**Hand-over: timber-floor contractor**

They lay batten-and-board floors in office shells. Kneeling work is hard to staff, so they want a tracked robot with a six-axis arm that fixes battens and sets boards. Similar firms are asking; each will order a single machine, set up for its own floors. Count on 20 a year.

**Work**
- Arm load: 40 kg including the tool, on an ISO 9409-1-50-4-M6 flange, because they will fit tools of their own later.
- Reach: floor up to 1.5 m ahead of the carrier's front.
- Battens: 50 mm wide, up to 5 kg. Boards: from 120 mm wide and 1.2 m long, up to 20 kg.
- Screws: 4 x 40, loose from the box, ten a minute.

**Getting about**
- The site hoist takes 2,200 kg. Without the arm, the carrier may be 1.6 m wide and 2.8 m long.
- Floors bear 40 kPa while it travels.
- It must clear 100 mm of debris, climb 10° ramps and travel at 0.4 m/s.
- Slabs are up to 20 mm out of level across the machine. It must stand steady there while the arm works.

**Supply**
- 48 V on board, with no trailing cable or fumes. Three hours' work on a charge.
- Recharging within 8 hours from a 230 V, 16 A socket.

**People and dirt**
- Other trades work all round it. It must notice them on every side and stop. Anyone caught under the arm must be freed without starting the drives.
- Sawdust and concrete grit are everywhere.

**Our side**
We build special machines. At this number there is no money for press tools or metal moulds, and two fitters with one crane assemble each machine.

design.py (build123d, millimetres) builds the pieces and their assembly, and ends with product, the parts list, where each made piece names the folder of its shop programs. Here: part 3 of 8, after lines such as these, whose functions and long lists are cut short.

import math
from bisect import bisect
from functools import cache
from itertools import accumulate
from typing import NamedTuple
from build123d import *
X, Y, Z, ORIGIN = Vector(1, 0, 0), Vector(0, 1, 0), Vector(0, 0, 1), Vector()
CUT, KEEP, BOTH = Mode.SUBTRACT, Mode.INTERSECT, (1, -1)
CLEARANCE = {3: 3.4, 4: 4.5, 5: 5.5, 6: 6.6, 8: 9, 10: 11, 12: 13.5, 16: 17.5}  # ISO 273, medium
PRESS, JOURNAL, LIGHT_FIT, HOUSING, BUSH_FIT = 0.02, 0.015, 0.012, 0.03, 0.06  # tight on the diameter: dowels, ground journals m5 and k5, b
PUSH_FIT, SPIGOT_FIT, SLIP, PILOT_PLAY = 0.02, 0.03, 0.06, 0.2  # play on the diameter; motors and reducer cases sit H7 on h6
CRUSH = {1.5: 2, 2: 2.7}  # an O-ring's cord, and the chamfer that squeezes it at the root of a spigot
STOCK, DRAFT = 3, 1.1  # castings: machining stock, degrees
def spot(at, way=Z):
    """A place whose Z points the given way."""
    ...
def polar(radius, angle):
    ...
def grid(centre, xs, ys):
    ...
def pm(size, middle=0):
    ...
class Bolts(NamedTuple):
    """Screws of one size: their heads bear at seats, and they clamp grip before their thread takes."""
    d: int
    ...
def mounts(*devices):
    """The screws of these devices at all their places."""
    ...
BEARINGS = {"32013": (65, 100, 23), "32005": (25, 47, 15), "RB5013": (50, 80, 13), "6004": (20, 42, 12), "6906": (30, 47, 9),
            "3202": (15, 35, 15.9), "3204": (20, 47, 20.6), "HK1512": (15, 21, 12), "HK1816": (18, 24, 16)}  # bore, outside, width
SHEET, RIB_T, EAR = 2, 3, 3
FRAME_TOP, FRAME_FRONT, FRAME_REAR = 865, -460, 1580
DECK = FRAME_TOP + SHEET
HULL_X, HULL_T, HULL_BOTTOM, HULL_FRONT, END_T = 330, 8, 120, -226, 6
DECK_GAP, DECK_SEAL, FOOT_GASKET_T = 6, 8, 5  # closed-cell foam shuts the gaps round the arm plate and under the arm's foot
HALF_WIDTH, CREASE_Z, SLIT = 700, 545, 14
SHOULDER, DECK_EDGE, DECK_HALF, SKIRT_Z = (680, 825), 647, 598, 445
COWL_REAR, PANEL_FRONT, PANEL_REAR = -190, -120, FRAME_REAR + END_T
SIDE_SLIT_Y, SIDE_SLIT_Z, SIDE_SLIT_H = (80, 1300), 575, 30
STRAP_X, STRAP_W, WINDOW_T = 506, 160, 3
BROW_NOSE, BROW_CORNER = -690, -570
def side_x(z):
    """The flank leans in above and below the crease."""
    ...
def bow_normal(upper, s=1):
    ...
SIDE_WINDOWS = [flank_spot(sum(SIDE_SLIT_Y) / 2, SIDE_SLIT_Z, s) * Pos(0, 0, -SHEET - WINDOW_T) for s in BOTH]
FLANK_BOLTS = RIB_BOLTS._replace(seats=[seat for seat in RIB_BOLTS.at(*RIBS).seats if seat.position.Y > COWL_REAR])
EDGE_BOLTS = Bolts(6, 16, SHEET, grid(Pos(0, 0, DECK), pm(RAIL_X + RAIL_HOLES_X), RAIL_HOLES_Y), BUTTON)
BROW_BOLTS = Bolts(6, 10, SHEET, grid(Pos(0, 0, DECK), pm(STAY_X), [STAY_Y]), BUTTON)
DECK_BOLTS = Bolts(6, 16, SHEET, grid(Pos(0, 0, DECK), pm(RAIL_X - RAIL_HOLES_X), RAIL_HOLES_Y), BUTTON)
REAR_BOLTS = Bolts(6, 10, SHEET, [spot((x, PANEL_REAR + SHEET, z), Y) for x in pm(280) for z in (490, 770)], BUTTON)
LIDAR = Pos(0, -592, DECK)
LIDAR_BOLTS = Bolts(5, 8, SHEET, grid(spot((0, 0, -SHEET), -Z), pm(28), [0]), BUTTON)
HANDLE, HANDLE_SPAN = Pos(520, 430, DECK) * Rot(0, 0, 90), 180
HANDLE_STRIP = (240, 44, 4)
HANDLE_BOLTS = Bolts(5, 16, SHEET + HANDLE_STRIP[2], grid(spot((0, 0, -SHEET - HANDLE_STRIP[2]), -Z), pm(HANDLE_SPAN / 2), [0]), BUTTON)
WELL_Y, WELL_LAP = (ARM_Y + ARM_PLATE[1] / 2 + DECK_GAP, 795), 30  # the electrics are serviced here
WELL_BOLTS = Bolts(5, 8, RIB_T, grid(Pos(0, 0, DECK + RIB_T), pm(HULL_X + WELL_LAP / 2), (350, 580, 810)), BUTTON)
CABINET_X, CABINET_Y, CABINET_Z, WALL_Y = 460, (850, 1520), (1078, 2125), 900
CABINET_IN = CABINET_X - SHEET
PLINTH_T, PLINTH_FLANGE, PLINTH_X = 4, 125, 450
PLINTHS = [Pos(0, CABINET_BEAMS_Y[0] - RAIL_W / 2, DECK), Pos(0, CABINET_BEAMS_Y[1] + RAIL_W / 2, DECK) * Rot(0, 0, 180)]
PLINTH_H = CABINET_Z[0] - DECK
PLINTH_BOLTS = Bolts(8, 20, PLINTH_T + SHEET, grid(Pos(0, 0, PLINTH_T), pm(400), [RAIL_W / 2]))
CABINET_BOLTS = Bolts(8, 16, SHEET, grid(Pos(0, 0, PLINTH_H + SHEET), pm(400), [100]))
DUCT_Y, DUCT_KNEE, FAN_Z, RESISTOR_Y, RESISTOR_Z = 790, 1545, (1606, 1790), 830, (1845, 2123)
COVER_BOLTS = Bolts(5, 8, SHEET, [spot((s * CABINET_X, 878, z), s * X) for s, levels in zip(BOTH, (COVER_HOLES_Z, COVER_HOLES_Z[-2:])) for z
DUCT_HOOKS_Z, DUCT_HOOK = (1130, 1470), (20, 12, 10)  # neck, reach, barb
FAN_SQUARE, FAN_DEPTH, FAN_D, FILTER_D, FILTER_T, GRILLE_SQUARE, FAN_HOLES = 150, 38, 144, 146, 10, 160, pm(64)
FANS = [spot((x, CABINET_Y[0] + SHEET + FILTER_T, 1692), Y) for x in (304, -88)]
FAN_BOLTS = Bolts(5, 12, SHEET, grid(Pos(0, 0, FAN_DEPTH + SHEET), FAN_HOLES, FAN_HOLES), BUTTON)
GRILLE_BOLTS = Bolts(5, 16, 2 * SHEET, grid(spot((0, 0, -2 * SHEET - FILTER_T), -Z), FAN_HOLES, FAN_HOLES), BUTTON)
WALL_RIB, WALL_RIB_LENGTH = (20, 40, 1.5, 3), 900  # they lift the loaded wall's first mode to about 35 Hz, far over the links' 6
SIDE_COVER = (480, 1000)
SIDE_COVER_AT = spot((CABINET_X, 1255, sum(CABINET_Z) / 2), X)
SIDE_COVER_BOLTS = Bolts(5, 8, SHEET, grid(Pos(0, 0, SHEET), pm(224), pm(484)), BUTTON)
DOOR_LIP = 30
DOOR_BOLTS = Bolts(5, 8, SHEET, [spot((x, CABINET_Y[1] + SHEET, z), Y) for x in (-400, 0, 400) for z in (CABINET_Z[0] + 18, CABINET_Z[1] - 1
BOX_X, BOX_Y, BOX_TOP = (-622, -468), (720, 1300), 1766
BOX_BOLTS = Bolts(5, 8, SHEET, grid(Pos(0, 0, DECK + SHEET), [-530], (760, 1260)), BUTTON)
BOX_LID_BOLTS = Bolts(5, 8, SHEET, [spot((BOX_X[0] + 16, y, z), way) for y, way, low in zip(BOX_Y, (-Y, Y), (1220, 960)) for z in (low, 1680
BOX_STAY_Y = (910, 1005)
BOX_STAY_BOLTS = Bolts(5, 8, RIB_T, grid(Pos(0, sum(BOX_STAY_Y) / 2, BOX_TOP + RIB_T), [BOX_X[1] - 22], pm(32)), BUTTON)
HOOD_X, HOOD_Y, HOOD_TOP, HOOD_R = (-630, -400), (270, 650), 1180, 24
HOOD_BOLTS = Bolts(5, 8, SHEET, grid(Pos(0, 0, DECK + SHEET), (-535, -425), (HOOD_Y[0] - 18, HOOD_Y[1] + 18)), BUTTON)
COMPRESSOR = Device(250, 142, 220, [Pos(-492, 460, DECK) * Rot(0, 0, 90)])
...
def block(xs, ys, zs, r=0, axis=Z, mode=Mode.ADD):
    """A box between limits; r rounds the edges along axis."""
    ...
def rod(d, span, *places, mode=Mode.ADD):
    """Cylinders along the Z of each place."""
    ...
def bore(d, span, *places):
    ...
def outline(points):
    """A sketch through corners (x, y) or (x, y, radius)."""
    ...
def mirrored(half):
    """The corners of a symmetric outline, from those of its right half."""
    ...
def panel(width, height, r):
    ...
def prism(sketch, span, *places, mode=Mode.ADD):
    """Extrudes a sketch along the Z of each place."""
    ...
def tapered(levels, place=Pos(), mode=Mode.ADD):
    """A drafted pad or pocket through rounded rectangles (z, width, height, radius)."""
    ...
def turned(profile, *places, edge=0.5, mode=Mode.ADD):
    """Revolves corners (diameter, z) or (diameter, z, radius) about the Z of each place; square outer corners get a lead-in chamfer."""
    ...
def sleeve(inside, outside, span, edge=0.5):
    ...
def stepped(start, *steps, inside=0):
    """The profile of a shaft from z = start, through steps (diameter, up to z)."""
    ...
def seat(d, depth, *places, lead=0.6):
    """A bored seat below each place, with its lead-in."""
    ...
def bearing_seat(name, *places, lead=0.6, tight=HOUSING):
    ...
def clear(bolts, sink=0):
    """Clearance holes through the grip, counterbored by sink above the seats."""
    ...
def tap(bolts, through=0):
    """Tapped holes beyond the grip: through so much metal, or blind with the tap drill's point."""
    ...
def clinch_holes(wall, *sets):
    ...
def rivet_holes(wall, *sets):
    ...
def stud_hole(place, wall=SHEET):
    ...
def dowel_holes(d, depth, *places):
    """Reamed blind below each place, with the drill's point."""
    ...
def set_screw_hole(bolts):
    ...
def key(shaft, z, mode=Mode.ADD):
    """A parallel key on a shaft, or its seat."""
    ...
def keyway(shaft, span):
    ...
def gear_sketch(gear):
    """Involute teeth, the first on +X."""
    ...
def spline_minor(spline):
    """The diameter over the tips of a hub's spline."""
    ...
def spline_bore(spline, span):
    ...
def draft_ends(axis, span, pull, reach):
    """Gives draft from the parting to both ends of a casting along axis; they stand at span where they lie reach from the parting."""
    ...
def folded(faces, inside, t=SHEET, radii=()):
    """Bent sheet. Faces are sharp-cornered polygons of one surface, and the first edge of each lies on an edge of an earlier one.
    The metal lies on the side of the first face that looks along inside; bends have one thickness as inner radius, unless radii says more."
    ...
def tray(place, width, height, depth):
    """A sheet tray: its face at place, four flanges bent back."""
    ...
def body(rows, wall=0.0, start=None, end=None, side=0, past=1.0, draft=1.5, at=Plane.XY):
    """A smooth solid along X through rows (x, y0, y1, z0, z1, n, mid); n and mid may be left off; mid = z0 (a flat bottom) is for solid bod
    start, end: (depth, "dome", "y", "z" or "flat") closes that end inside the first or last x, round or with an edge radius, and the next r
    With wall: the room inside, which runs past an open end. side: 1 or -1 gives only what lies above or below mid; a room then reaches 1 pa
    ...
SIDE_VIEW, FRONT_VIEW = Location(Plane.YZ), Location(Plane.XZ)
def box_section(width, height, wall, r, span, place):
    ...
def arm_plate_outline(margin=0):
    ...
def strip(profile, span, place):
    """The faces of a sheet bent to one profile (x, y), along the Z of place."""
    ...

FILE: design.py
def make_side_window():
    with BuildPart() as part:
        prism(panel(SIDE_SLIT_Y[1] - SIDE_SLIT_Y[0] + 30, SIDE_SLIT_H + 24, 3), (0, WINDOW_T))
    return part.part


def make_status_light():
    lean = math.radians(bow_normal(True).get_angle(bow_normal(True, -1)) / 2)
    ridge = SHEET / math.cos(lean)
    with BuildPart() as part:
        prism(outline(mirrored([(4, ridge + 4 * math.tan(lean)), (24, ridge + 24 * math.tan(lean)), (24, 22)])), pm(90), spot(ORIGIN, Y))
    return part.part


def brow_plan(inset=0):
    """The right half of the brow's upper face."""
    return [(DECK_EDGE - inset, PANEL_FRONT - 1), (DECK_EDGE - inset, BROW_CORNER + inset * 0.8), (0, BROW_NOSE + inset)]


def make_brow():
    """The dark band between cowl and deck."""
    rim = [Vector(x, y, DECK) for x, y in brow_plan()]
    flip = [lambda p: p, lambda p: Vector(-p.X, p.Y, p.Z)]
    down = Vector(SHOULDER[0] - DECK_EDGE, 0, SHOULDER[1] - DECK)
    run = (rim[2] - rim[1]).normalized()
    fall = (Z.cross(run) * down.X + Z * down.Z) / -down.Z
    faces = [[*rim, *map(flip[1], rim[1::-1])]]
    for side in flip:
        faces.append(map(side, [rim[0], rim[1] + Y * 3, rim[1] + down - Y * 24, rim[0] + down]))
        faces.append(map(side, [rim[1] + run * 3, rim[2] - run, rim[2] + run + fall * 17, rim[1] - run * 25 + fall * 45]))
    with BuildPart() as part:
        folded(faces, -Z)
        inner = brow_plan(DECK_EDGE - DECK_HALF - 1)
        prism(outline(mirrored([(inner[0][0], 0), *inner[1:]])), (FRAME_TOP - 1, DECK + 1), mode=CUT)
        clear(EDGE_BOLTS)
        clear(BROW_BOLTS)
    return part.part


def flank_profile():
    return [(side_x(SKIRT_Z) - 24, SKIRT_Z), (side_x(SKIRT_Z), SKIRT_Z), (HALF_WIDTH, CREASE_Z), SHOULDER, (DECK_EDGE, DECK), (DECK_HALF + 1, DECK)]


@cache
def make_right_panel():
    with BuildPart() as part:
        folded(strip(flank_profile(), (-PANEL_FRONT, 0.5 - PANEL_REAR), FRONT_VIEW), Z)
        prism(panel(SIDE_SLIT_Y[1] - SIDE_SLIT_Y[0], SIDE_SLIT_H, 3), (0, 10), SIDE_WINDOWS[0], mode=CUT)
        clear(FLANK_BOLTS)
        clear(EDGE_BOLTS)
    return part.part


def make_left_panel():
    with BuildPart() as part:
        add(make_right_panel())
        mirror(about=Plane.YZ, mode=Mode.REPLACE)
    return part.part


def make_rear_panel():
    with BuildPart() as part:
        prism(outline(mirrored([(x, z, 4) for x, z in flank_profile()[1:-1]])), (-PANEL_REAR - SHEET, -PANEL_REAR), FRONT_VIEW)
        prism(panel(160, 10, 5), pm(5), *grid(spot((0, PANEL_REAR, 635), Y), pm(140), range(-84, 85, 24)), mode=CUT)
        bore(ISOLATOR_BODY[0] + 1, pm(5), ISOLATOR)
        bore(LEAD_HOLE, pm(5), *REAR_PORTS)
        clinch_holes(SHEET, ISOLATOR_BOLTS.at(ISOLATOR), mounts(RADIO_STOP))
        bore(BUTTON_THREAD + 0.5, pm(5), STOPS[0])
        bore(SOCKET_THREAD + 0.5, pm(5), SOCKETS[-1])
        clear(REAR_BOLTS)
        stud_hole(REAR_EARTH)
    return part.part


def make_deck():
    with BuildPart() as part:
        prism(outline(mirrored([(DECK_HALF, PANEL_REAR - 0.5), *brow_plan(DECK_EDGE - DECK_HALF)[1:]])), (FRAME_TOP, DECK))
        prism(arm_plate_outline(DECK_GAP), pm(40), FOOT, mode=CUT)
        block(pm(HULL_X), (WELL_Y[0] - 1, WELL_Y[1]), pm(5, DECK), 6, mode=CUT)
        bore(GROMMET_HOLE, pm(5), *GROMMETS[:-3])
        bore(BOX_HOLE, pm(5), BOX_PORT)
        bore(LEAD_HOLE, pm(5), HOOD_PORT)
        bore(22, pm(5), LIDAR)
        for bolts in (DECK_BOLTS, PLINTH_BOLTS.at(*PLINTHS), LIDAR_BOLTS.at(LIDAR), HANDLE_BOLTS.at(HANDLE)):
            clear(bolts)
        clinch_holes(SHEET, BOX_BOLTS, HOOD_BOLTS, WELL_BOLTS, mounts(COMPRESSOR, TANK, DUMP_VALVE))
        stud_hole(DECK_EARTH)
    return part.part


def make_deck_hatch():
    with BuildPart() as part:
        block(pm(HULL_X + WELL_LAP), (WELL_Y[0], WELL_Y[1] + WELL_LAP), (DECK, DECK + RIB_T), 8)
        clear(WELL_BOLTS)
    return part.part


def make_handle_strip():
    with BuildPart() as part:
        prism(panel(*HANDLE_STRIP[:2], 8), (-HANDLE_BOLTS.grip, -SHEET))
        clear(HANDLE_BOLTS)
    return part.part


# ---- Cabinet, side box and hood

def make_plinth_beam():
    with BuildPart() as part:
        folded(strip([(PLINTH_FLANGE, 0), (0, 0), (0, PLINTH_H), (PLINTH_FLANGE, PLINTH_H)], pm(PLINTH_X), SIDE_VIEW), Z, PLINTH_T)
        clear(PLINTH_BOLTS)
        bore(26, (PLINTH_H - 20, PLINTH_H), *PLINTH_BOLTS.seats)  # way for the driver
        rivet_holes(PLINTH_T, CABINET_BOLTS)
    return part.part


def make_plinth_skirt():
    front, rear = (plinth.position.Y for plinth in PLINTHS)
    with BuildPart() as part:
        block(pm(PLINTH_T / 2), (front, rear), (DECK + 1, CABINET_Z[0] - 1), 4, X)
        bore(HARNESS_HOLE, pm(PLINTH_T), SIDE_VIEW * Pos(1000, DECK + 100))
    return part.part


def make_cabinet_shell():
    """Floor, the wall that faces the arm, and roof."""
    (_, rear), (low, high) = CABINET_Y, CABINET_Z
    with BuildPart() as part:
        folded(strip([(rear, low + DOOR_LIP), (rear, low), (WALL_Y, low), (WALL_Y, high), (rear, high), (rear, high - DOOR_LIP)], pm(CABINET_IN), SIDE_VIEW), -Y)
        bore(FAN_D, (0, 80), *FANS)
        clear(FAN_BOLTS.at(*FANS))
        for z in DUCT_HOOKS_Z:
            block((-CABINET_X, SHEET + 0.5 - CABINET_IN), pm(5, WALL_Y), (z, z + DUCT_HOOK[0] + DUCT_HOOK[2] + 2), mode=CUT)
        bore(GROMMET_HOLE, pm(5), *GROMMETS[-3:])
        bore(LEAD_HOLE, pm(5), RESISTOR_PORT)
        bore(STANDOFF_HOLE, pm(5), *STOP_BOARD_BOLTS.at(STOP_BOARD_AT).seats)
        clear(CABINET_BOLTS.at(*PLINTHS))
        clinch_holes(SHEET, DOOR_BOLTS, mounts(*CABINET_UNITS))
        stud_hole(CABINET_EARTH)
    return part.part


def make_wall_rib():
    with BuildPart() as part:
        box_section(*WALL_RIB, pm(WALL_RIB_LENGTH / 2), Pos())
    return part.part


def make_cabinet_side():
    shift = Pos(SHEET / 2 - CABINET_X, 0, 0)
    with BuildPart() as part:
        block(pm(SHEET / 2), CABINET_Y, CABINET_Z, 3, X)
        prism(panel(SIDE_COVER[0] - 70, SIDE_COVER[1] - 70, 20), pm(5), shift * SIDE_COVER_AT, mode=CUT)
        clear(COVER_BOLTS.at(shift))
        clinch_holes(SHEET, SIDE_COVER_BOLTS.at(shift * SIDE_COVER_AT))
    return part.part


def make_blind_side():
    """The cabinet's side behind the side box"""
    with BuildPart() as part:
        block((-CABINET_X, -CABINET_IN), CABINET_Y, CABINET_Z, 3, X)
        clear(COVER_BOLTS)
    return part.part


def make_side_cover():
    with BuildPart() as part:
        prism(panel(*SIDE_COVER, 6), (0, SHEET))
        clear(SIDE_COVER_BOLTS)
        stud_hole(SIDE_COVER_EARTH)
    return part.part

def cover_faces(y, low, high):
    """The face and the two cheeks of a cover on the cabinet's wall."""
    face = [(CABINET_IN, y, low), (CABINET_IN, y, high), (-CABINET_IN, y, high), (-CABINET_IN, y, low)]
    return [face, *([(x, y, low), (x, y, high - 2 * SHEET), (x, WALL_Y - 1, high - 2 * SHEET), (x, WALL_Y - 1, low)] for x in pm(CABINET_IN))]


def cover_top(y, high, back, rise=0):
    left, right = pm(CABINET_IN - 2 * SHEET)
    return [(left, y, high), (right, y, high), (right, back, high + rise), (left, back, high + rise)]


def make_duct_cover():
    face, left, right = cover_faces(DUCT_Y, CABINET_Z[0] + 1, DUCT_KNEE)
    neck, reach, barb = DUCT_HOOK
    hook = [(-1, neck), (reach, neck), (reach, -barb), (SHEET + 2, -barb), (SHEET + 0.3, 0), (-1, 0)]
    left[3:3] = [(-CABINET_IN, WALL_Y + y, level + z) for level in DUCT_HOOKS_Z[::-1] for y, z in hook]
    with BuildPart() as part:
        folded([face, left, right, cover_top(DUCT_Y, DUCT_KNEE, CABINET_Y[0], FAN_Z[0] - DUCT_KNEE - 1)], Y)
        clinch_holes(SHEET, COVER_BOLTS)
    return part.part


def make_fan_cover():
    face, pitch = CABINET_Y[0], 18
    with BuildPart() as part:
        folded([*cover_faces(face, *FAN_Z), cover_top(face, FAN_Z[1], WALL_Y - 1)], Y)
        bore(FILTER_D + 2, pm(5, -FILTER_T), *FANS)
        vents = [(x, FAN_Z[1] - 24) for x in range(10, 200, pitch)] + [(x, z) for x in (10, 190) for z in range(FAN_Z[1] - 24 - pitch, FAN_Z[0] + 12, -pitch)]
        prism(outline(mirrored([(4, -6), (4, 6)])), pm(5), *(spot((x, face, z), Y) for x, z in vents), mode=CUT)
        clear(GRILLE_BOLTS.at(*FANS))
        clinch_holes(SHEET, COVER_BOLTS)
    return part.part


def make_fan_grille():
    """It comes off to the front, and frees the filter mat."""
    weave = 12  # no finger passes
    mesh = [Pos((i + 0.5) * weave, (j + 0.5) * weave) for i in range(-6, 6) for j in range(-6, 6) if math.hypot(i + 0.5, j + 0.5) * weave < FAN_D / 2 - 2]
    with BuildPart() as part:
        prism(panel(GRILLE_SQUARE, GRILLE_SQUARE, 8), (-FILTER_T - 2 * SHEET, -FILTER_T - SHEET))
        prism(outline(mirrored([(4, -4), (4, 4)])), pm(5, -FILTER_T), *mesh, mode=CUT)
        clear(GRILLE_BOLTS)
    return part.part


def make_resistor_cover():
    with BuildPart() as part:
        folded([*cover_faces(RESISTOR_Y, *RESISTOR_Z), cover_top(RESISTOR_Y, RESISTOR_Z[1], WALL_Y - 1)], Y)
        slots = [spot((s * x, RESISTOR_Y, z), Y) for s in BOTH for x in (372, 406) for z in range(RESISTOR_Z[0] + 36, RESISTOR_Z[1] - 12, 20)]
        prism(outline(mirrored([(14, -5), (14, 5)])), pm(5), *slots, mode=CUT)
        stud_hole(RESISTOR_EARTH)
        clinch_holes(SHEET, COVER_BOLTS)
    return part.part


def make_service_panel():
    """The side away from the arm"""
    with BuildPart() as part:
        block(pm(CABINET_X), (CABINET_Y[1], CABINET_Y[1] + SHEET), CABINET_Z, 4, Y)
        prism(panel(200, 10, 5), pm(5), *grid(spot((0, CABINET_Y[1], 1240), Y), (-240, 0, 240), range(-48, 49, 24)), mode=CUT)  # air outlet
        bore(BUTTON_THREAD + 0.5, pm(5), STOPS[1], MAIN_SWITCH)
        clear(DOOR_BOLTS)
        stud_hole(SERVICE_EARTH)
    return part.part


def make_side_box():
    with BuildPart() as part:
        tray(spot((BOX_X[1], sum(BOX_Y) / 2, (DECK + BOX_TOP) / 2), X), BOX_Y[1] - BOX_Y[0], BOX_TOP - DECK, BOX_X[1] - BOX_X[0])
        clear(BOX_BOLTS)
        clear(BOX_LID_BOLTS)
        bore(BOX_HOLE, pm(5), BOX_PORT)
        clinch_holes(SHEET, mounts(PLC, FEEDER), BOX_STAY_BOLTS)
    return part.part


def make_box_stay():
    """Ties the top of the side box to the cabinet"""
    top = BOX_TOP + RIB_T
    with BuildPart() as part:
        folded(strip([(-CABINET_X, top - 50), (-CABINET_X, top), (BOX_X[1] - 36, top)], [-y for y in BOX_STAY_Y], FRONT_VIEW), -X, RIB_T)
        clear(BOX_STAY_BOLTS)
    return part.part


def make_side_box_cover():
    with BuildPart() as part:
        tray(spot((BOX_X[0], sum(BOX_Y) / 2, (DECK + BOX_TOP) / 2), -X), BOX_Y[1] - BOX_Y[0] - 2 * SHEET, BOX_TOP - DECK - 2 * SHEET - 1, 28)
        clinch_holes(SHEET, BOX_LID_BOLTS)
        bore(FILL_HOLE, pm(5), FILL_AT)  # screws are scooped into the hopper here
    return part.part


def make_hood():
    front, rear = HOOD_Y
    foot = DECK + SHEET
    with BuildPart() as part:
        folded(strip([(front - 30, foot), (front, foot), (front, HOOD_TOP), (rear, HOOD_TOP), (rear, foot), (rear + 30, foot)], HOOD_X, SIDE_VIEW), -Z,
               radii=(SHEET, HOOD_R - SHEET, HOOD_R - SHEET))
        clear(HOOD_BOLTS)
    return part.part


def make_hood_end():
    front, rear = HOOD_Y
    with BuildPart() as part:
        prism(outline([(front, DECK + 1), (rear, DECK + 1), (rear, HOOD_TOP, HOOD_R), (front, HOOD_TOP, HOOD_R)]), pm(SHEET / 2), SIDE_VIEW)
        prism(panel(160, 8, 4), pm(5), *grid(SIDE_VIEW, [sum(HOOD_Y) / 2], range(DECK + 60, DECK + 200, 22)), mode=CUT)  # cooling air
    return part.part


# ---- Arm castings: the body as poured, its core, and the machined piece

@cache
def foot_body():
    with BuildPart() as part:
        turned([(0, STOCK), (504, STOCK), (502, 26, 5), (486, 30, 6), (478, 150, 12), (438, 154, 5), (436, FOOT_H, 4), (382, FOOT_H, 4),
                (376, WAIST_SEAT - 4, 6), (288, WAIST_SEAT - 4, 4), (284, WAIST_SEAT + HUB_PILOT + STOCK), (0, WAIST_SEAT + HUB_PILOT + STOCK)], Rot(0, 0, 90), edge=0)
        with BuildPart(mode=Mode.PRIVATE) as tail:
            tapered([(STOCK, 140, 236, 20), (134, 133, 226, 18), (143, 127, 218, 16), (147, 112, 200, 12)], Pos(FOOT_TAIL + 64.5, 0, 0))
        add(tail.part)
        tapered([(-14, DOG_PAD[0] + 2, DOG_PAD[1] + 2, 13), (STOCK, *DOG_PAD, 12)], DOG_AT)
        for x, y in FOOT_PADS:
            lug = Pos(x, y) * Rot(0, 0, math.degrees(math.atan2(y, x)))
            tapered([(STOCK, 130, FOOT_PAD + 8, 38), (28, 128, FOOT_PAD + 6, 37), (33, 120, FOOT_PAD - 2, 33)], lug * Pos(-25, 0, 0))
            turned([(0, -STOCK), (FOOT_PAD - 1, -STOCK), (FOOT_PAD, STOCK + 1), (0, STOCK + 1)], lug, edge=0)
        for rib in FOOT_RIBS:
            tapered([(STOCK, 44, 50, 12), (120, 26, 38, 10), (146, 12, 30, 5)], rib)  # outer ribs
    return part.part


@cache
def foot_core():
    with BuildPart() as part:
        tapered([(-40, 154, 208, 14), (132, 144, 196, 12)], Pos(FOOT_TAIL + 90, 0, 0))
        bore(430, pm(150))
        turned([(0, -40), (464, -40), (454, 138, 8), (404, 138, 8), (400, 93, 10), (WAIST_TUBE_SEAT - 8, 93), (WAIST_TUBE_SEAT - 12, 160), (0, 160)], Rot(0, 0, 90), edge=0)
    return part.part


def make_arm_foot():
    with BuildPart() as part:
        add(foot_body())
        add(foot_core(), mode=CUT)
        block((FOOT_TAIL, 400), pm(400), (0, 400), mode=KEEP)
        bore(FOOT_BOSS, (WAIST_SEAT + HUB_PILOT, FOOT_H))
        seat(WAIST_REDUCER.hub + PILOT_PLAY, HUB_PILOT, Pos(0, 0, WAIST_SEAT + HUB_PILOT))
        seat(WAIST_TUBE_SEAT, 30, WAIST_AT)
        clear(WAIST_REDUCER.hub_bolts.at(WAIST_AT), sink=5)
        clear(FOOT_BOLTS, sink=6)
        bore(FOOT_DOWEL, (-1, 40), *(Pos(at) for at in FOOT_DOWELS))
        prism(panel(*CONNECTOR_WINDOW, 10), (-22, 1), CONNECTOR_AT, mode=CUT)
        tap(CONNECTOR_BOLTS.at(CONNECTOR_AT))
        prism(panel(DOG_PAD[0] + 10, DOG_PAD[1] + 10, 1), (0, 10), DOG_AT, mode=CUT)
        tap(DOG_BOLTS.at(DOG_AT), through=24)
    return part.part


SHOULDER_AXIS = spot((SHOULDER_OUT, 0, SHOULDER_UP), Y)
SHOULDER_SEAT = ARM_SIDE + SHOULDER_REDUCER.flange_span[1]
UPRIGHT_ROWS = [(312, 48, 200, -84, 84, 3, 0), (345, 50, 222, -66, 64, 3.5, 0), (385, 50, 258, -56, 51, 4, 0), (440, 40, 302, -55, 50, 4, 0), (520, 22, 330, -55, 50, 4, 0)]
MOTOR_PAD = (-196, 58, 142)  # from, to, across


@cache
def turret_body():
    with BuildPart() as part:
        turned([(0, 160), (2 * TURRET_R, 160), (2 * TURRET_R, 200, 3), (2 * TURRET_R - 8, 206, 3), (2 * TURRET_R - 8, 332, 26), (0, 332)], Rot(0, 0, 180), edge=0)
        draft_ends(Z, (TURRET_UNDER - 1.6, 322), Y, TURRET_R)
        add(body(UPRIGHT_ROWS, at=Plane(ORIGIN, Z, Y)))
        turned([(0, SHOULDER_SEAT - STOCK), (2 * SHOULDER_R - 5, SHOULDER_SEAT - STOCK), (2 * SHOULDER_R, 0), (2 * SHOULDER_R - 4, SHOULDER_BACK - 3, 14),
                (252, SHOULDER_BACK - 2), (244, SHOULDER_BACK + STOCK), (0, SHOULDER_BACK + STOCK)], SHOULDER_AXIS * Rot(0, 0, -90), edge=0)
        start, end, across = MOTOR_PAD
        tapered([(-across / 2, end - start - 6, 22, 4), (0, end - start, 26, 4), (across / 2, end - start - 6, 22, 4)], spot(((start + end) / 2, 0, TURRET_TOP - 9), Y))
        tapered([(-40, 78, 64, 12), (0, 82, 68, 14), (40, 78, 64, 12)], spot(Vector(WAIST_PIN_AT) + Vector(-3, 0, 31), Y))
        for s in BOTH:
            tapered([(14, 100, 26, 10), (95, 112, 36, 14)], spot((138, 0, 350), s * Y), mode=CUT)  # pockets in the upright
    return part.part


@cache
def turret_core():
    with BuildPart() as part:
        mouth = WAIST_REDUCER.case - 2 * STOCK
        turned([(0, 100), (mouth, 100), (mouth, 208), (2 * TURRET_R - 32, 210, 8), (2 * TURRET_R - 32, TURRET_CEILING, 14), (TURRET_EYE, TURRET_CEILING),
                (TURRET_EYE, 372), (0, 372)], Rot(0, 0, 180), edge=0)
    return part.part


@cache
def shoulder_core():
    with BuildPart() as part:
        wide, narrow = SHOULDER_REDUCER.case - 2 * STOCK, LARGE.pilot - 2 * STOCK
        turned([(0, -100), (wide - 5, -100), (wide, 0), (wide - 2, 32, 8), (narrow, 32), (narrow - 4, 95), (0, 95)], SHOULDER_AXIS, edge=0)
    return part.part


def make_turret():
    with BuildPart() as part:
        add(turret_body())
        add([turret_core(), shoulder_core()], mode=CUT)
        block(pm(400), pm(400), (100, TURRET_UNDER), mode=CUT)
        seat(WAIST_REDUCER.case + SPIGOT_FIT, WAIST_SEAT_DEPTH, spot((0, 0, TURRET_UNDER), -Z), lead=CRUSH[2])
        tap(WAIST_REDUCER.case_bolts.at(WAIST_AT), through=33)
        seat(WAIST_SEAL[1], WAIST_SEAL[2], spot((0, 0, TURRET_CEILING), -Z))
        prism(panel(164, 200, 25), (-10, 0), WAIST_MOTOR * Pos(-12, 0, 0), mode=CUT)
        seat(MEDIUM.pilot + SPIGOT_FIT, 30, Pos(WAIST_MOTOR.position), lead=CRUSH[1.5])
        bore(FILLER[0], pm(20), WAIST_FILLER, WAIST_SAMPLE, WAIST_DRAIN, WAIST_LEVEL)
        tap(MEDIUM_BOLTS.at(WAIST_MOTOR))
        bore(2 * SHOULDER_R + 2, (SHOULDER_SEAT - 40, SHOULDER_SEAT), SHOULDER_AXIS)
        seat(SHOULDER_REDUCER.case + SPIGOT_FIT, SHOULDER_SEAT_DEPTH, SHOULDER_AXIS * spot((0, 0, SHOULDER_SEAT), -Z), lead=CRUSH[2])
        tap(SHOULDER_REDUCER.case_bolts.at(SHOULDER_AT))
        bore(SHOULDER_PAD, (SHOULDER_BACK, SHOULDER_BACK + 10), SHOULDER_AXIS)
        seat(LARGE.pilot + SPIGOT_FIT, SHOULDER_PAD_T, SHOULDER_AXIS * Pos(0, 0, SHOULDER_BACK), lead=CRUSH[1.5])
        tap(LARGE_BOLTS.at(SHOULDER_MOTOR), through=24)
        bore(FILLER[0], (-SHOULDER_PAD_T, 1), SHOULDER_OUTLET)
        tap(HARNESS_STUD.at(SHOULDER_CLAMP))
        (across, _, thread, stud), socket = WAIST_PIN, spot(WAIST_PIN_AT, -Z)
        bore(across + 4, (0, 10), socket)
        bore(across, (-PIN_SOCKET, 0), socket)
        tap(Bolts(thread, stud, PIN_SOCKET, [socket]), through=stud + 1)
    return part.part


HUB_FACE = ARM_SIDE + HUB_PILOT
HUBS = ((Pos(), SHOULDER_REDUCER, SHOULDER_COVER_AT, SHOULDER_WELL, SHOULDER_RIM, 134), (ELBOW_END, ELBOW_REDUCER, ELBOW_COVER_AT, ELBOW_WELL, ELBOW_RIM, 104))


@cache
def lower_arm_body():
    with BuildPart() as part:
        add(body(LOWER_ROWS))
        for end, _, cover, _, rim, flare in HUBS:
            outer = cover.position.Y
            with BuildPart(mode=Mode.PRIVATE) as hub:
                turned([(0, outer - 10), (2 * rim, outer - 10), (2 * rim + 2, outer + 30, 80), (2 * flare, ARM_SIDE - 20, 40), (2 * flare, HUB_FACE + 10), (0, HUB_FACE + 10)],
                       end * BEND_SIDE * Rot(0, 0, 90), edge=0)
                draft_ends(Y, (outer - 2, HUB_FACE + 2), Z, flare)
            add(hub.part)
        turned([(0, -48), (BUFFER[0] + 14, -48), (BUFFER[0] + 2, STOCK), (0, STOCK)], BUFFER_AT, edge=0)
    return part.part


@cache
def lower_arm_core():
    with BuildPart() as part:
        add(body(LOWER_ROWS, LOWER_WALL))
        for end, reducer, cover, well, rim, flare in HUBS:
            outer, floor, axis = cover.position.Y, ARM_SIDE - reducer.hub_bolts.grip - 2, end * BEND_SIDE * Rot(0, 0, 90)
            bore(2 * flare - 6, (floor - 4, 0), axis)
            bore(2 * rim + 6, (outer - 10, outer + 22), axis)
            turned([(0, outer - 70), (2 * well, outer - 70), (2 * well, floor, 3), (0, floor)], axis, edge=0)
        rod(HARNESS_HOLE, (-150, -80), *(spot((x, 0, 0), Y) * Rot(0, 0, 90) for x in HARNESS_HOLES_X))
    return part.part


def make_lower_arm():
    with BuildPart() as part:
        add(lower_arm_body())
        add(lower_arm_core(), mode=CUT)
        for (end, reducer, cover, _, rim, flare), bolts in zip(HUBS, (SHOULDER_COVER_BOLTS, ELBOW_COVER_BOLTS)):
            bore(2 * flare + 10, (HUB_PILOT, 20), end * HUB_AT)
            seat(reducer.hub + PILOT_PLAY, HUB_PILOT, end * HUB_AT * Pos(0, 0, HUB_PILOT))
            clear(reducer.hub_bolts.at(end * HUB_AT), sink=5)
            bore(2 * rim + 10, (0, 20), cover)
            tap(bolts.at(cover))
            bore(FILLER[0], (-30, 1), end * HUB_AT)
        bore(TIE_STUD[0], (-20, 0), *TIES)
        bore(BUFFER[0] + 10, (0, 10), BUFFER_AT)
        bore(BUFFER[2], (-30, 1), BUFFER_AT)
    return part.part


ELBOW_SEAT = ARM_SIDE + ELBOW_REDUCER.flange_span[1]
ELBOW_PORT = spot((215, 0, 48), -Z)
VALVE_PAD_AT = spot((205, VALVE_PAD_Y, 172), -Y)


@cache
def elbow_skin(wall=0):
    return body(ELBOW_ROWS, wall, **ELBOW_ENDS)


@cache
def elbow_body():
    with BuildPart() as part:
        add(elbow_skin())
        turned([(0, 280), (2 * BARREL_R + 1, 280), (2 * BARREL_R - 2, BARREL_FACE + 10), (0, BARREL_FACE + 10)], HOUSED * Rot(0, 0, 90), edge=0)
        draft_ends(Z, (-200, ELBOW_RIM_Z + 2), Y, 115)
        draft_ends(X, (ELBOW_ROWS[0][0] + 3, BARREL_FACE + 2), Y, BARREL_R)
        turned([(0, -112), (246, -112, 4), (2 * ELBOW_R, 0), (248, 50, 60), (200, ELBOW_BACK + STOCK), (0, ELBOW_BACK + STOCK)], BEND_SIDE * Rot(0, 0, 90), edge=0)
        tapered([(-14, VALVE_PAD[0] + 10, VALVE_PAD[1] + 4, 16), (STOCK, VALVE_PAD[0], VALVE_PAD[1] - 6, 12)], VALVE_PAD_AT)
    return part.part


@cache
def elbow_core():
    with BuildPart() as part:
        add(elbow_skin(ELBOW_WALL))
        block(pm(400), pm(200), (ELBOW_RIM_Z - 22, 400), mode=CUT)
        block((120, 290), (-200, -99), (105, 400), mode=CUT)  # metal behind the valve pad
        mouth = [(292, -ELBOW_MOUTH, 12), (292, ELBOW_MOUTH, 12), (-2, ELBOW_MOUTH, 12), (-100, 48, 12), (-100, -48, 12), (-2, -ELBOW_MOUTH, 12)]
        prism(outline(mouth), (ELBOW_RIM_Z - 40, ELBOW_RIM_Z + 60))
        turned([(0, -130), (250, -130), (250, -54, 6), (208, -48), (208, 130), (0, 130)], BEND_SIDE * Rot(0, 0, 90), edge=0, mode=CUT)
        turned(stepped(280, (BARREL_CORE, ROLL_BEARINGS_X[0] + STOCK), (CARTRIDGE_D - 2 * STOCK, BARREL_FACE + 60)), HOUSED, edge=0)
        rod(HARNESS_HOLE, (-30, 40), ELBOW_PORT)
    return part.part


@cache
def elbow_drum_core():
    with BuildPart() as part:
        recess, wide, narrow = ELBOW_REDUCER.flange - 1, ELBOW_REDUCER.case - 2 * STOCK, MEDIUM.pilot - 2 * STOCK
        turned([(0, -150), (recess - 4, -150), (recess, ELBOW_SEAT - STOCK), (wide, ELBOW_SEAT - STOCK), (wide - 6, 60, 20), (narrow + 10, 86), (narrow, 86), (narrow - 4, 150), (0, 150)],
               BEND_SIDE, edge=0)
    return part.part


def make_elbow_housing():
    with BuildPart() as part:
        add(elbow_body())
        add([elbow_core(), elbow_drum_core()], mode=CUT)
        block((-200, BARREL_FACE), (VALVE_PAD_Y, 200), (-200, ELBOW_RIM_Z), mode=KEEP)
        bore(ELBOW_RECESS, (-130, ELBOW_SEAT), BEND_SIDE)
        seat(ELBOW_REDUCER.case + SPIGOT_FIT, ELBOW_SEAT_DEPTH, spot((0, ELBOW_SEAT, 0), -Y), lead=CRUSH[2])
        tap(ELBOW_REDUCER.case_bolts.at(HUB_AT))
        bore(ELBOW_PAD, (ELBOW_BACK, 130), BEND_SIDE)
        seat(MEDIUM.pilot + SPIGOT_FIT, ELBOW_PAD_T, spot((0, ELBOW_BACK, 0), Y), lead=CRUSH[1.5])
        tap(MEDIUM_BOLTS.at(ELBOW_MOTOR))
        flange, floor = CARTRIDGE_FLANGE[0], BARREL_FACE - CARTRIDGE_FLANGE[1]
        bore(flange + 1, (floor, BARREL_FACE), HOUSED)
        seat(CARTRIDGE_D, floor - ROLL_BEARINGS_X[0], HOUSED * Pos(0, 0, floor))
        dowel_holes(EAR_DOWEL[0] - PRESS, EAR_DOWEL[1] - EAR_T + 3, *EAR_DOWELS)
        for bolts in (SEAL_CAP_BOLTS.at(HOUSED * Pos(0, 0, BARREL_FACE)), MOTOR_COVER_BOLTS, MOTOR_PLATE_BOLTS, BRIDGE_BOLTS, EJECTOR_BOLTS, TIE_BOLTS.at(ELBOW_TIE),
                      HARNESS_STUD.at(*ELBOW_CLAMPS)):
            tap(bolts)
        bore(FILLER[0], (-20, 5), COUPLING_PORT)
        bore(FILLER[0], (-40, 5), ELBOW_OUTLET)
    return part.part


def make_motor_cover():
    with BuildPart() as part:
        with BuildPart(mode=Mode.PRIVATE) as room:
            add(elbow_skin(COVER_WALL))
            for place in MOTOR_COVER_BOLTS.seats:
                prism(panel(26, 44, 13), (-20, 60), place * Pos(0, math.copysign(10, place.position.Y), 0), mode=CUT)
        add(elbow_skin())
        add(room.part, mode=CUT)
        prism(panel(96, 30, 6), (-18, 0), VALVES_AT * Pos(0, -16, 0))  # pad for the valves
        prism(panel(VALVES[0] + 6, VALVES[1] + 4, 3), (0, 60), VALVES_AT, mode=CUT)
        block(pm(400), pm(200), (0, ELBOW_RIM_Z), mode=CUT)
        for place in MOTOR_COVER_BOLTS.seats:
            prism(panel(18, 36, 9), (-WASHER[2], 60), place * Pos(0, math.copysign(10, place.position.Y), 0), mode=CUT)
        clear(MOTOR_COVER_BOLTS)
        bore(INSERT[0], (-30, 1), *VALVE_INSERTS)
    return part.part


@cache
def forearm_body():
    with BuildPart() as part:
        add(body(FOREARM_ROWS))
        draft_ends(X, (FOREARM_X[0] - 2, FOREARM_X[1] + 2), Z, 90)
    return part.part


@cache
def forearm_core():
    back, front = FOREARM_BORES
    with BuildPart() as part:
        turned([(0, 340), (back, 340), (back, 466, 6), (116, 480, 10), (110, 535, 60), (100, 650), (92, 760), (92, 806, 12), (front, 806), (front, 900), (0, 900)], AXIAL, edge=0)
    return part.part


SCREW_POCKET = (48, 40, 7)


def make_forearm():
    with BuildPart() as part:
        add(forearm_body())
        add(forearm_core(), mode=CUT)
        block(FOREARM_X, pm(200), pm(200), mode=KEEP)
        seat(SPINDLE_FLANGE[0] + PILOT_PLAY, SPINDLE_X[1] - FOREARM_X[0], spot((FOREARM_X[0], 0, 0), -X))
        tap(SPINDLE_BOLTS.at(AXIAL))
        bearing_seat("6906", spot((FOREARM_X[1], 0, 0), X))
        seat(*TUBE_SEAL[1:], spot((FOREARM_X[1] - BEARINGS["6906"][2], 0, 0), X))
        prism(panel(*SCREW_POCKET), (0, 40), *screw_pockets(), mode=CUT)
        clear(WRIST_BOLTS)
    return part.part


def screw_pockets():
    """The floors of the pockets in which the wrist's four screws sit."""
    return [spot((x - SCREW_POCKET[0] / 2, y + math.copysign(5, y), z - math.copysign(8, z)), Z * z) for x, y, z in (tuple(at.position) for at in WRIST_BOLTS.seats)]


@cache
def wrist_body():
    with BuildPart() as part:
        rod(2 * WRIST_R, pm(WRIST_HALF + 10), BEND_SIDE)
        draft_ends(Y, pm(WRIST_HALF + 2), Z, WRIST_R)
        add(body(WRIST_ROWS))
        with BuildPart(mode=Mode.PRIVATE) as pads:
            tapered([(-84, 200, 64, 30), (-66, 240, 116, 52), (66, 240, 116, 52), (84, 200, 64, 30)], spot((WRIST_PAD_X, 0, 0), Y))
            draft_ends(Y, pm(WRIST_PAD_Y), Z, 30)
        add(pads.part)
        draft_ends(X, (WRIST_BACK - 2, 200), Z, 75)
    return part.part


@cache
def wrist_core():
    with BuildPart() as part:
        add(body([(-246, -78, 78, -64, 64, 4), (-170, -71, 71, -64, 64, 4), (-96, -63, 63, -64, 64, 4)], start=(10, "flat"), end=(10, "flat")))
        prism(outline(mirrored([(87, -59, 34), (57, 61, 30)])), (WRIST_BACK - 60, GEAR_FLOOR - STOCK), AXIAL)  # room for the spur gears
        prism(panel(44, 76, 22), (GEAR_FLOOR - 10, -230), AXIAL * Pos(0, 18, 0))
        rod(CORE_HOLE, (-34, 36), CORE_HOLE_AT)
        wide, narrow = CHAMBER_D - 2 * STOCK, DRUM_D - 2 * STOCK
        turned(stepped(-130, (wide, -DRUM_HALF - STOCK), (narrow, DRUM_HALF + STOCK), (wide, 130)), BEND_SIDE, edge=0)
        swing = RANGES["bend"][1] + 2
        heel, tip = Vector(polar(SLOT_HALF, swing + 90)), Vector(polar(120, swing))
        half = [tuple(heel + tip * 0.3)[:2], tuple(heel + tip)[:2], (120, (heel + tip).Y)]
        prism(outline([*half, *((x, -y) for x, y in half[::-1])]), pm(SLOT_HALF), BEND_SIDE)  # slot for the flange shaft
    return part.part

def make_wrist_housing():
    with BuildPart() as part:
        add(wrist_body())
        add(wrist_core(), mode=CUT)
        block((-400, WRIST_BACK), pm(200), pm(200), mode=CUT)
        bore(2 * WRIST_R + 6, (0, 20), *WRIST_COVERS)
        seat(CHAMBER_D + PILOT_PLAY, WRIST_HALF - DRUM_HALF, *WRIST_COVERS, lead=CRUSH[1.5])
        seat(DRUM_D + 0.5, DRUM_HALF + 1, *(spot((0, s * DRUM_HALF, 0), s * Y) for s in BOTH))
        tap(WRIST_COVER_BOLTS.at(*WRIST_COVERS))
        tap(WRIST_BOLTS.at(Pos(-FOREARM, 0, 0)))
        floors = [spot((GEAR_FLOOR, y, z), -X) for y, z in SIDE_SHAFTS]
        bore(RETAINER[1] + 2, (0, 60), *floors)
        bearing_seat("3202", *floors)
        bore(RETAINER[0], (-34, 0), *floors)
        bore(BEARINGS["HK1816"][1] - HOUSING, (-NEEDLE_SEAT_DEPTH, 0), *floors)
        bore(PINION_WAY, (-NEEDLE_BORE_DEPTH, 0), *floors)
        bore(PLUG_FACE, (0, 10), WRIST_VENT)
        bore(OIL_PLUG[0], (-16, 0), WRIST_VENT)
        tap(RETAINER_BOLTS.at(*(AXIAL * Pos(y, z, GEAR_FLOOR - RETAINER[2]) for y, z in SIDE_SHAFTS)))
    return part.part


# ---- Arm: turned and milled pieces

def spur_gear(gear):
    """Teeth from z = 0, the hub above them."""
    prism(gear_sketch(gear), (0, gear.width))
    if gear.hub:
        rod(gear.hub, (gear.width, gear.width + gear.hub_length))


def gear_bore(gear, fit, lead=0.5):
    length = gear.width + gear.hub_length
    seat(gear.bore + fit, length / 2, spot(ORIGIN, -Z), Pos(0, 0, length), lead=lead)


def keyed_gear(gear, fit=PUSH_FIT, screw=None):
    with BuildPart() as part:
        spur_gear(gear)
        gear_bore(gear, fit)
        keyway(gear.bore, (0, gear.width + gear.hub_length))
        if screw:
            set_screw_hole(screw)
    return part.part


def make_waist_pinion():
    return keyed_gear(WAIST_PINION, screw=WAIST_SET)


def make_roll_pinion():
    with BuildPart() as part:
        spur_gear(ROLL_PINION)
        gear_bore(ROLL_PINION, spline_minor(ROLL_SPLINE))
        spline_bore(ROLL_SPLINE, (0, ROLL_PINION.width))
    return part.part


def make_roll_wheel():
    return keyed_gear(ROLL_WHEEL, SLIP)


def make_tube_gear():
    return keyed_gear(TUBE_GEAR, 0, TUBE_SET)


def make_wrist_gear():
    return keyed_gear(WRIST_GEAR, screw=WRIST_SET)


def make_waist_wheel():
    with BuildPart() as part:
        spur_gear(WAIST_WHEEL)
        gear_bore(WAIST_WHEEL, SLIP)
        clear(WAIST_WHEEL_BOLTS)
    return part.part


def make_waist_tube():
    """Guards the harness and keeps the grease in."""
    with BuildPart() as part:
        turned(stepped(WAIST_SEAT - 24, (WAIST_TUBE_SEAT - SLIP, WAIST_SEAT), (WAIST_TUBE, WAIST_TUBE_TOP), inside=WAIST_TUBE_BORE), edge=0.3)
    return part.part


def waist_pin_blank():
    across, length, thread, stud = WAIST_PIN
    with BuildPart() as part:
        turned(stepped(-length, (across - SLIP, PIN_SOCKET), (thread - 2.6, PIN_SOCKET + 3), (thread, PIN_SOCKET + stud)), edge=1)
    return part.part


def make_waist_pin():
    across, (flats, *span) = WAIST_PIN[0], PIN_FLATS
    with BuildPart() as part:
        add(waist_pin_blank())
        for s in BOTH:  # for a spanner
            block((s * flats / 2, s * across), pm(across), span, mode=CUT)
    return part.part


def make_waist_dog():
    (width, length), (reach, nose), slot = DOG_BAR, DOG_NOSE, DOG_SLEEVE + 0.6
    half = [(-width / 2, length / 2, 14), (width / 2, length / 2, 14), (width / 2, nose / 2, 5), (reach, nose / 2, 5)]
    with BuildPart() as part:
        prism(outline([*half, *((x, -y, r) for x, y, r in half[::-1])]), (0, DOG_T))
        prism(panel(slot, 2 * DOG_BUFFERS[1].position.Y + slot, slot / 2), (0, DOG_T), mode=CUT)
    return part.part


def make_dog_sleeve():
    with BuildPart() as part:
        turned(stepped(0, (DOG_SLEEVE, DOG_T + 0.5), (36, DOG_BOLTS.grip), inside=DOG_BOLTS.d + 0.5))
    return part.part


def hub_cover(well, rim, plug, bolts):
    with BuildPart() as part:
        turned([(0, 4), (2 * well - 12, 4), (2 * well - 10, -3), (2 * well - 2, -3), (2 * well - 2, 0), (2 * rim - 1, 0), (2 * rim - 1, 4), (2 * well, 4),
                (2 * well - 14, HUB_COVER_H), (0, HUB_COVER_H)])
        bore(PLUG_HOLE, (0, HUB_COVER_H), Pos(plug))
        clear(bolts)
    return part.part


def make_shoulder_cover():
    return hub_cover(SHOULDER_WELL, SHOULDER_RIM, SHOULDER_PLUG, SHOULDER_COVER_BOLTS)


def make_elbow_cover():
    with BuildPart() as part:
        add(hub_cover(ELBOW_WELL, ELBOW_RIM, ELBOW_PLUG, ELBOW_COVER_BOLTS))
        bore(GREASE_HOLE, (0, HUB_COVER_H))
    return part.part


def make_spindle():
    journal, shoulder = BEARINGS["32013"][0], ROLL_BEARINGS_X[1] + BEARINGS["32013"][2]
    with BuildPart() as part:
        turned(stepped(SPINDLE_X[0], (LOCKNUT[0], ROLL_WHEEL_X - 1), (LOCKNUT[0] - 3, ROLL_WHEEL_X + 3), (journal + JOURNAL, shoulder), (ROLL_SEAL[0], SPINDLE_X[1] - SPINDLE_FLANGE[1]),
                       (SPINDLE_FLANGE[0], SPINDLE_X[1]), inside=SPINDLE_BORE))
        bearing_seat("6906", spot((0, 0, SPINDLE_X[0]), -Z), tight=LIGHT_FIT)
        key(journal, SPINDLE_KEY_X, CUT)
        clear(SPINDLE_BOLTS)
    return part.part


def make_bearing_cartridge():
    (_, outside, width), (flange, thick), (rear, front) = BEARINGS["32013"], CARTRIDGE_FLANGE, ROLL_BEARINGS_X
    with BuildPart() as part:
        turned(stepped(rear + 3, (CARTRIDGE_D - PUSH_FIT, BARREL_FACE - thick), (flange, BARREL_FACE), inside=CARTRIDGE_SHOULDER))
        seat(outside - HOUSING, width - 3, spot((0, 0, rear + 3), -Z))
        seat(outside - HOUSING, BARREL_FACE - front, Pos(0, 0, BARREL_FACE))
        clear(SEAL_CAP_BOLTS.at(Pos(0, 0, BARREL_FACE)))
    return part.part


def make_seal_cap():
    """Its rim stands clear of the barrel, so that its screws clamp the cartridge's flange."""
    with BuildPart() as part:
        turned(stepped(-2, (BEARINGS["32013"][1] - 0.1, 0), (CARTRIDGE_FLANGE[0], 0.5), (2 * BARREL_R - 4, SEAL_CAP_T), inside=89))
        seat(*ROLL_SEAL[1:], Pos(0, 0, SEAL_CAP_T))
        clear(SEAL_CAP_BOLTS, sink=8)
    return part.part


def cross_wall(x, *bottom):
    """A plate that hangs in the elbow housing by two ears."""
    rim, side, (low, top) = ELBOW_RIM_Z - ELBOW_OFFSET, ELBOW_MOUTH - 3, BRIDGE_SPAN
    half = [*bottom, (side, low, 2), (side, rim, 3), (105, rim), (105, rim + EAR_T), (side - 2, rim + EAR_T, 5.5), (side - 2, top, 8)]
    prism(outline(mirrored(half)), (x, x + MOTOR_PLATE_T))
    bore(EAR_DOWEL[0] + PUSH_FIT, (0, EAR_T), *(HOUSED.inverse() * place for place in EAR_DOWELS))


def make_gearbox_bridge():
    """Takes the roll pinion's side force at the gearbox's nose."""
    with BuildPart() as part:
        cross_wall(BRIDGE_X)
        seat(GEARBOX_D + SLIP, MOTOR_PLATE_T, ROLL_MOTOR * spot((0, 0, BRIDGE_X - MOTOR_PLATE_X), -Z))
        clear(BRIDGE_BOLTS.within(HOUSED))
        tap(PAN_LID_BOLTS)
    return part.part


def trough(radius, *above):
    """Half round below the roll axis, and up through these corners."""
    with BuildSketch(mode=Mode.PRIVATE) as sketch:
        Circle(radius)
        split(bisect_by=Plane.XZ)
        add(outline(mirrored([(radius, 0), *above])))
    return sketch.sketch


def make_gear_pan():
    (back, front), (low, top), inner = PAN_X, BRIDGE_SPAN, PAN_R - PAN_T
    _, seal, width = PAN_SEAL
    with BuildPart() as part:
        prism(trough(PAN_R, (PAN_R, top)), PAN_X)
        prism(trough(inner, (inner, low), (PAN_MOUTH, 90), (PAN_MOUTH, top)), (back, front - 3), mode=CUT)
        block(pm(PAN_R), (low, top), (back, BRIDGE_X + MOTOR_PLATE_T), mode=CUT)
        prism(trough(inner + PAN_GROOVE, (inner + PAN_GROOVE, low)), (PAN_WALL_X - 0.2, PAN_WALL_X + PULLEY_SEAL[2]), mode=CUT)
        rod(seal + 10, (front - width, front))
        seat(seal - PLASTIC_FIT, width, Pos(0, 0, front))
        bore(INSERT[0], (-INSERT[1] - 2, 0), *PAN_BOLTS.mouths)
    return part.part


def make_pan_wall():
    reach, (_, seal, width) = PAN_R - PAN_T + PAN_GROOVE - 0.1, PULLEY_SEAL
    with BuildPart() as part:
        prism(trough(reach, (reach, BRIDGE_SPAN[0])), (PAN_WALL_X, PAN_WALL_X + width))
        seat(seal - PLASTIC_FIT, width, Pos(0, 0, PAN_WALL_X + width))
    return part.part


def make_pan_lid():
    with BuildPart() as part:
        block(pm(PAN_R), (BRIDGE_SPAN[1], BRIDGE_SPAN[1] + PAN_LID_T), (BRIDGE_X, PAN_X[1]), 2, Y)
        bore(GREASE_HOLE, (0, PAN_LID_T), PAN_PLUG)
        clear(PAN_BOLTS)
        clear(PAN_LID_BOLTS)
    return part.part


def make_tension_plate():
    """The bend motor's nuts, in one piece."""
    with BuildPart() as part:
        prism(panel(SMALL.square - 2, SMALL.square - 2, 7), (MOTOR_PLATE_T, MOTOR_PLATE_T + TENSION_PLATE_T))
        bore(50, pm(40))
        tap(BEND_MOTOR_BOLTS, through=TENSION_PLATE_T)
    return part.part


def make_motor_plate():
    with BuildPart() as part:
        cross_wall(MOTOR_PLATE_X, (44, -44, 8))
        seat(SMALL.pilot + SLIP, MOTOR_PLATE_T, ROLL_MOTOR * spot(ORIGIN, -Z))
        seat(SMALL.pilot + 2 * BELT_TAKE_UP, MOTOR_PLATE_T, BEND_MOTOR * spot(ORIGIN, -Z))
        bore(COUPLING_HOLE, (0, MOTOR_PLATE_T), Pos(0, 0, MOTOR_PLATE_X))
        seat(LANTERN_D, LANTERN_SEAT, spot((0, 0, MOTOR_PLATE_X), -Z))
        clear(ROLL_MOTOR_BOLTS.at(ROLL_MOTOR))
        bore(SMALL.screw + 2 * BELT_TAKE_UP, (0, MOTOR_PLATE_T), *BEND_MOTOR_BOLTS.at(BEND_MOTOR).mouths)
        tap(FLANGE_MOTOR_BOLTS.at(FLANGE_MOTOR), through=MOTOR_PLATE_T)
        clear(MOTOR_PLATE_BOLTS.within(HOUSED))
    return part.part


def make_motor_lantern():
    """Takes the flange motor's pilot, and is centred in the motor plate."""
    under, ahead = COUPLING_SCREW
    with BuildPart() as part:
        sleeve(SMALL.pilot + SPIGOT_FIT, LANTERN_D - SPIGOT_FIT, (0, LANTERN_LENGTH + LANTERN_SEAT))
        bore(18, (0, LANTERN_D), spot((0, 0, ahead), (SMALL.pilot / 2, under, 0)))  # for the coupling's key
    return part.part


def make_tube_shaft():
    with BuildPart() as part:
        sleeve(TUBE_SHAFT_BORE, TUBE_SHAFT_D, TUBE_SHAFT_X, edge=0)
        for end, way in zip(TUBE_SHAFT_X, (-Z, Z)):
            seat(CORE_SEAL[1] - HOUSING, BEARINGS["HK1512"][2] + CORE_SEAL[2], spot((0, 0, end), way), lead=0.3)
        for x in TUBE_KEYS_X:
            key(TUBE_GEAR.bore, x, CUT)
    return part.part


def make_core_shaft():
    with BuildPart() as part:
        rod(WRIST_GEAR.bore, CORE_SHAFT_X)
        key(WRIST_GEAR.bore, CORE_KEY_X, CUT)
    return part.part


def make_gear_spacer():
    with BuildPart() as part:
        sleeve(WRIST_GEAR.bore + 0.25, 21, (0, GEAR_STEP))
    return part.part


def make_tail_sleeve():
    with BuildPart() as part:
        sleeve(TAIL_JOURNAL + SPIGOT_FIT, TAIL_SEAL[0], (0, TAIL_SLEEVE), edge=0.3)
    return part.part


def make_crown_shim():
    with BuildPart() as part:
        sleeve(60, TILT_NECK, (CROWN_SEAT, CROWN_Y), edge=0)
        clear(CROWN_BOLTS)
    return part.part


def make_end_washer():
    with BuildPart() as part:
        sleeve(CLEARANCE[END_BOLTS.d], END_WASHER[0], (-END_WASHER[1], 0))
    return part.part


def make_bearing_retainer():
    with BuildPart() as part:
        sleeve(*RETAINER[:2], (0, RETAINER[2]), edge=0)
        clear(RETAINER_BOLTS)
    return part.part


def make_wrist_cover():
    _, outside, width = BEARINGS["32005"]
    inner = COVER_BEARING_Y - WRIST_HALF
    with BuildPart() as part:
        turned([(0, inner), (112, inner), (112, -6), (CHAMBER_D, -6), (CHAMBER_D, 0), (2 * WRIST_R, 0), (2 * WRIST_R, 5), (134, 5), (124, 12), (86, 12), (74, 20), (0, 20)])
        bearing_seat("32005", spot((0, 0, inner), -Z))
        bore(outside - 6, (inner, inner + width + 2))
        bore(OIL_PLUG[0], (-20, 0), COVER_OIL_PLUG)
        clear(WRIST_COVER_BOLTS)
    return part.part


def make_tilt_housing():
    """Z is the bend axis, X the flange axis. A crossed roller bearing makes it and the mitre shaft one stiff beam between the covers' tapered rollers."""
    end = spot((0, 0, -TILT_END), -Z)
    with BuildPart() as part:
        turned(stepped(-TILT_END, (TILT_NECK, 0.5 - DRUM_HALF), (DRUM_D, DRUM_HALF - 0.5), (TILT_NECK, CROWN_Y - TRUNNION_T), inside=TILT_ROOM))
        turned(stepped(-2, (DRUM_D + 2, 2), inside=DRUM_SEAL[0] + 0.4), *(Pos(0, 0, z) for z in pm(DRUM_SEAL_Y)), edge=0, mode=CUT)
        bearing_seat("RB5013", end, tight=LIGHT_FIT)
        prism(panel(*MITRE_POCKET[:2], MITRE_POCKET[0] / 2), pm(MITRE_POCKET[2] / 2), MITRE_POCKET_AT, mode=CUT)
        for name, way, shoulder, throat in TILT_SEATS:
            bore(BEARINGS[name][1] - HOUSING, (shoulder, DRUM_D), spot(ORIGIN, way))
            bore(throat, (0, shoulder), spot(ORIGIN, way))
        tap(CROWN_BOLTS)
        tap(MITRE_RETAINER_BOLTS.at(end))
    return part.part


def make_mitre_retainer():
    with BuildPart() as part:
        sleeve(*MITRE_RETAINER[:2], (0, MITRE_RETAINER[2]), edge=0)
        clear(MITRE_RETAINER_BOLTS)
    return part.part


def make_trunnion():
    with BuildPart() as part:
        turned(stepped(CROWN_Y - TRUNNION_T - 4, (TILT_ROOM - SLIP, CROWN_Y - TRUNNION_T), (TILT_NECK, CROWN_SEAT), (spline_minor(CROWN_SPLINE), CROWN_Y + CROWN_SPLINE.width),
                       (WRIST_JOURNAL + JOURNAL, COVER_BEARING_Y + BEARINGS["32005"][2])))
        clear(CROWN_BOLTS)
    return part.part


MITRE_SPLINES = [(MITRE_SPLINE, MITRE_FRONT + END_GAP), (CROWN_SPLINE, CROWN_Y + SPLINE_RELIEF)]
FLANGE_SPLINES = [(MITRE_SPLINE, -MITRE_FRONT - SPLINE_RELIEF - MITRE_SPLINE.width)]


def make_mitre_shaft():
    with BuildPart() as part:
        turned(stepped(MITRE_FRONT + END_GAP, (TAIL_JOURNAL, MITRE_BACK + END_GAP), (BEARINGS["RB5013"][0] + LIGHT_FIT, TILT_END), (MITRE_COLLAR, COLLAR_SEAT),
                       (COLLAR_SHIM[0] - 0.1, COLLAR_SEAT + 1), (WRIST_JOURNAL - 0.5, CROWN_Y + SPLINE_RELIEF), (WRIST_JOURNAL + JOURNAL, COVER_BEARING_Y + BEARINGS["32005"][2])))
        for spline, z in MITRE_SPLINES:
            prism(gear_sketch(spline), (z, z + spline.width))
        tap(END_BOLTS.at(Pos(0, 0, MITRE_FRONT)))
    return part.part
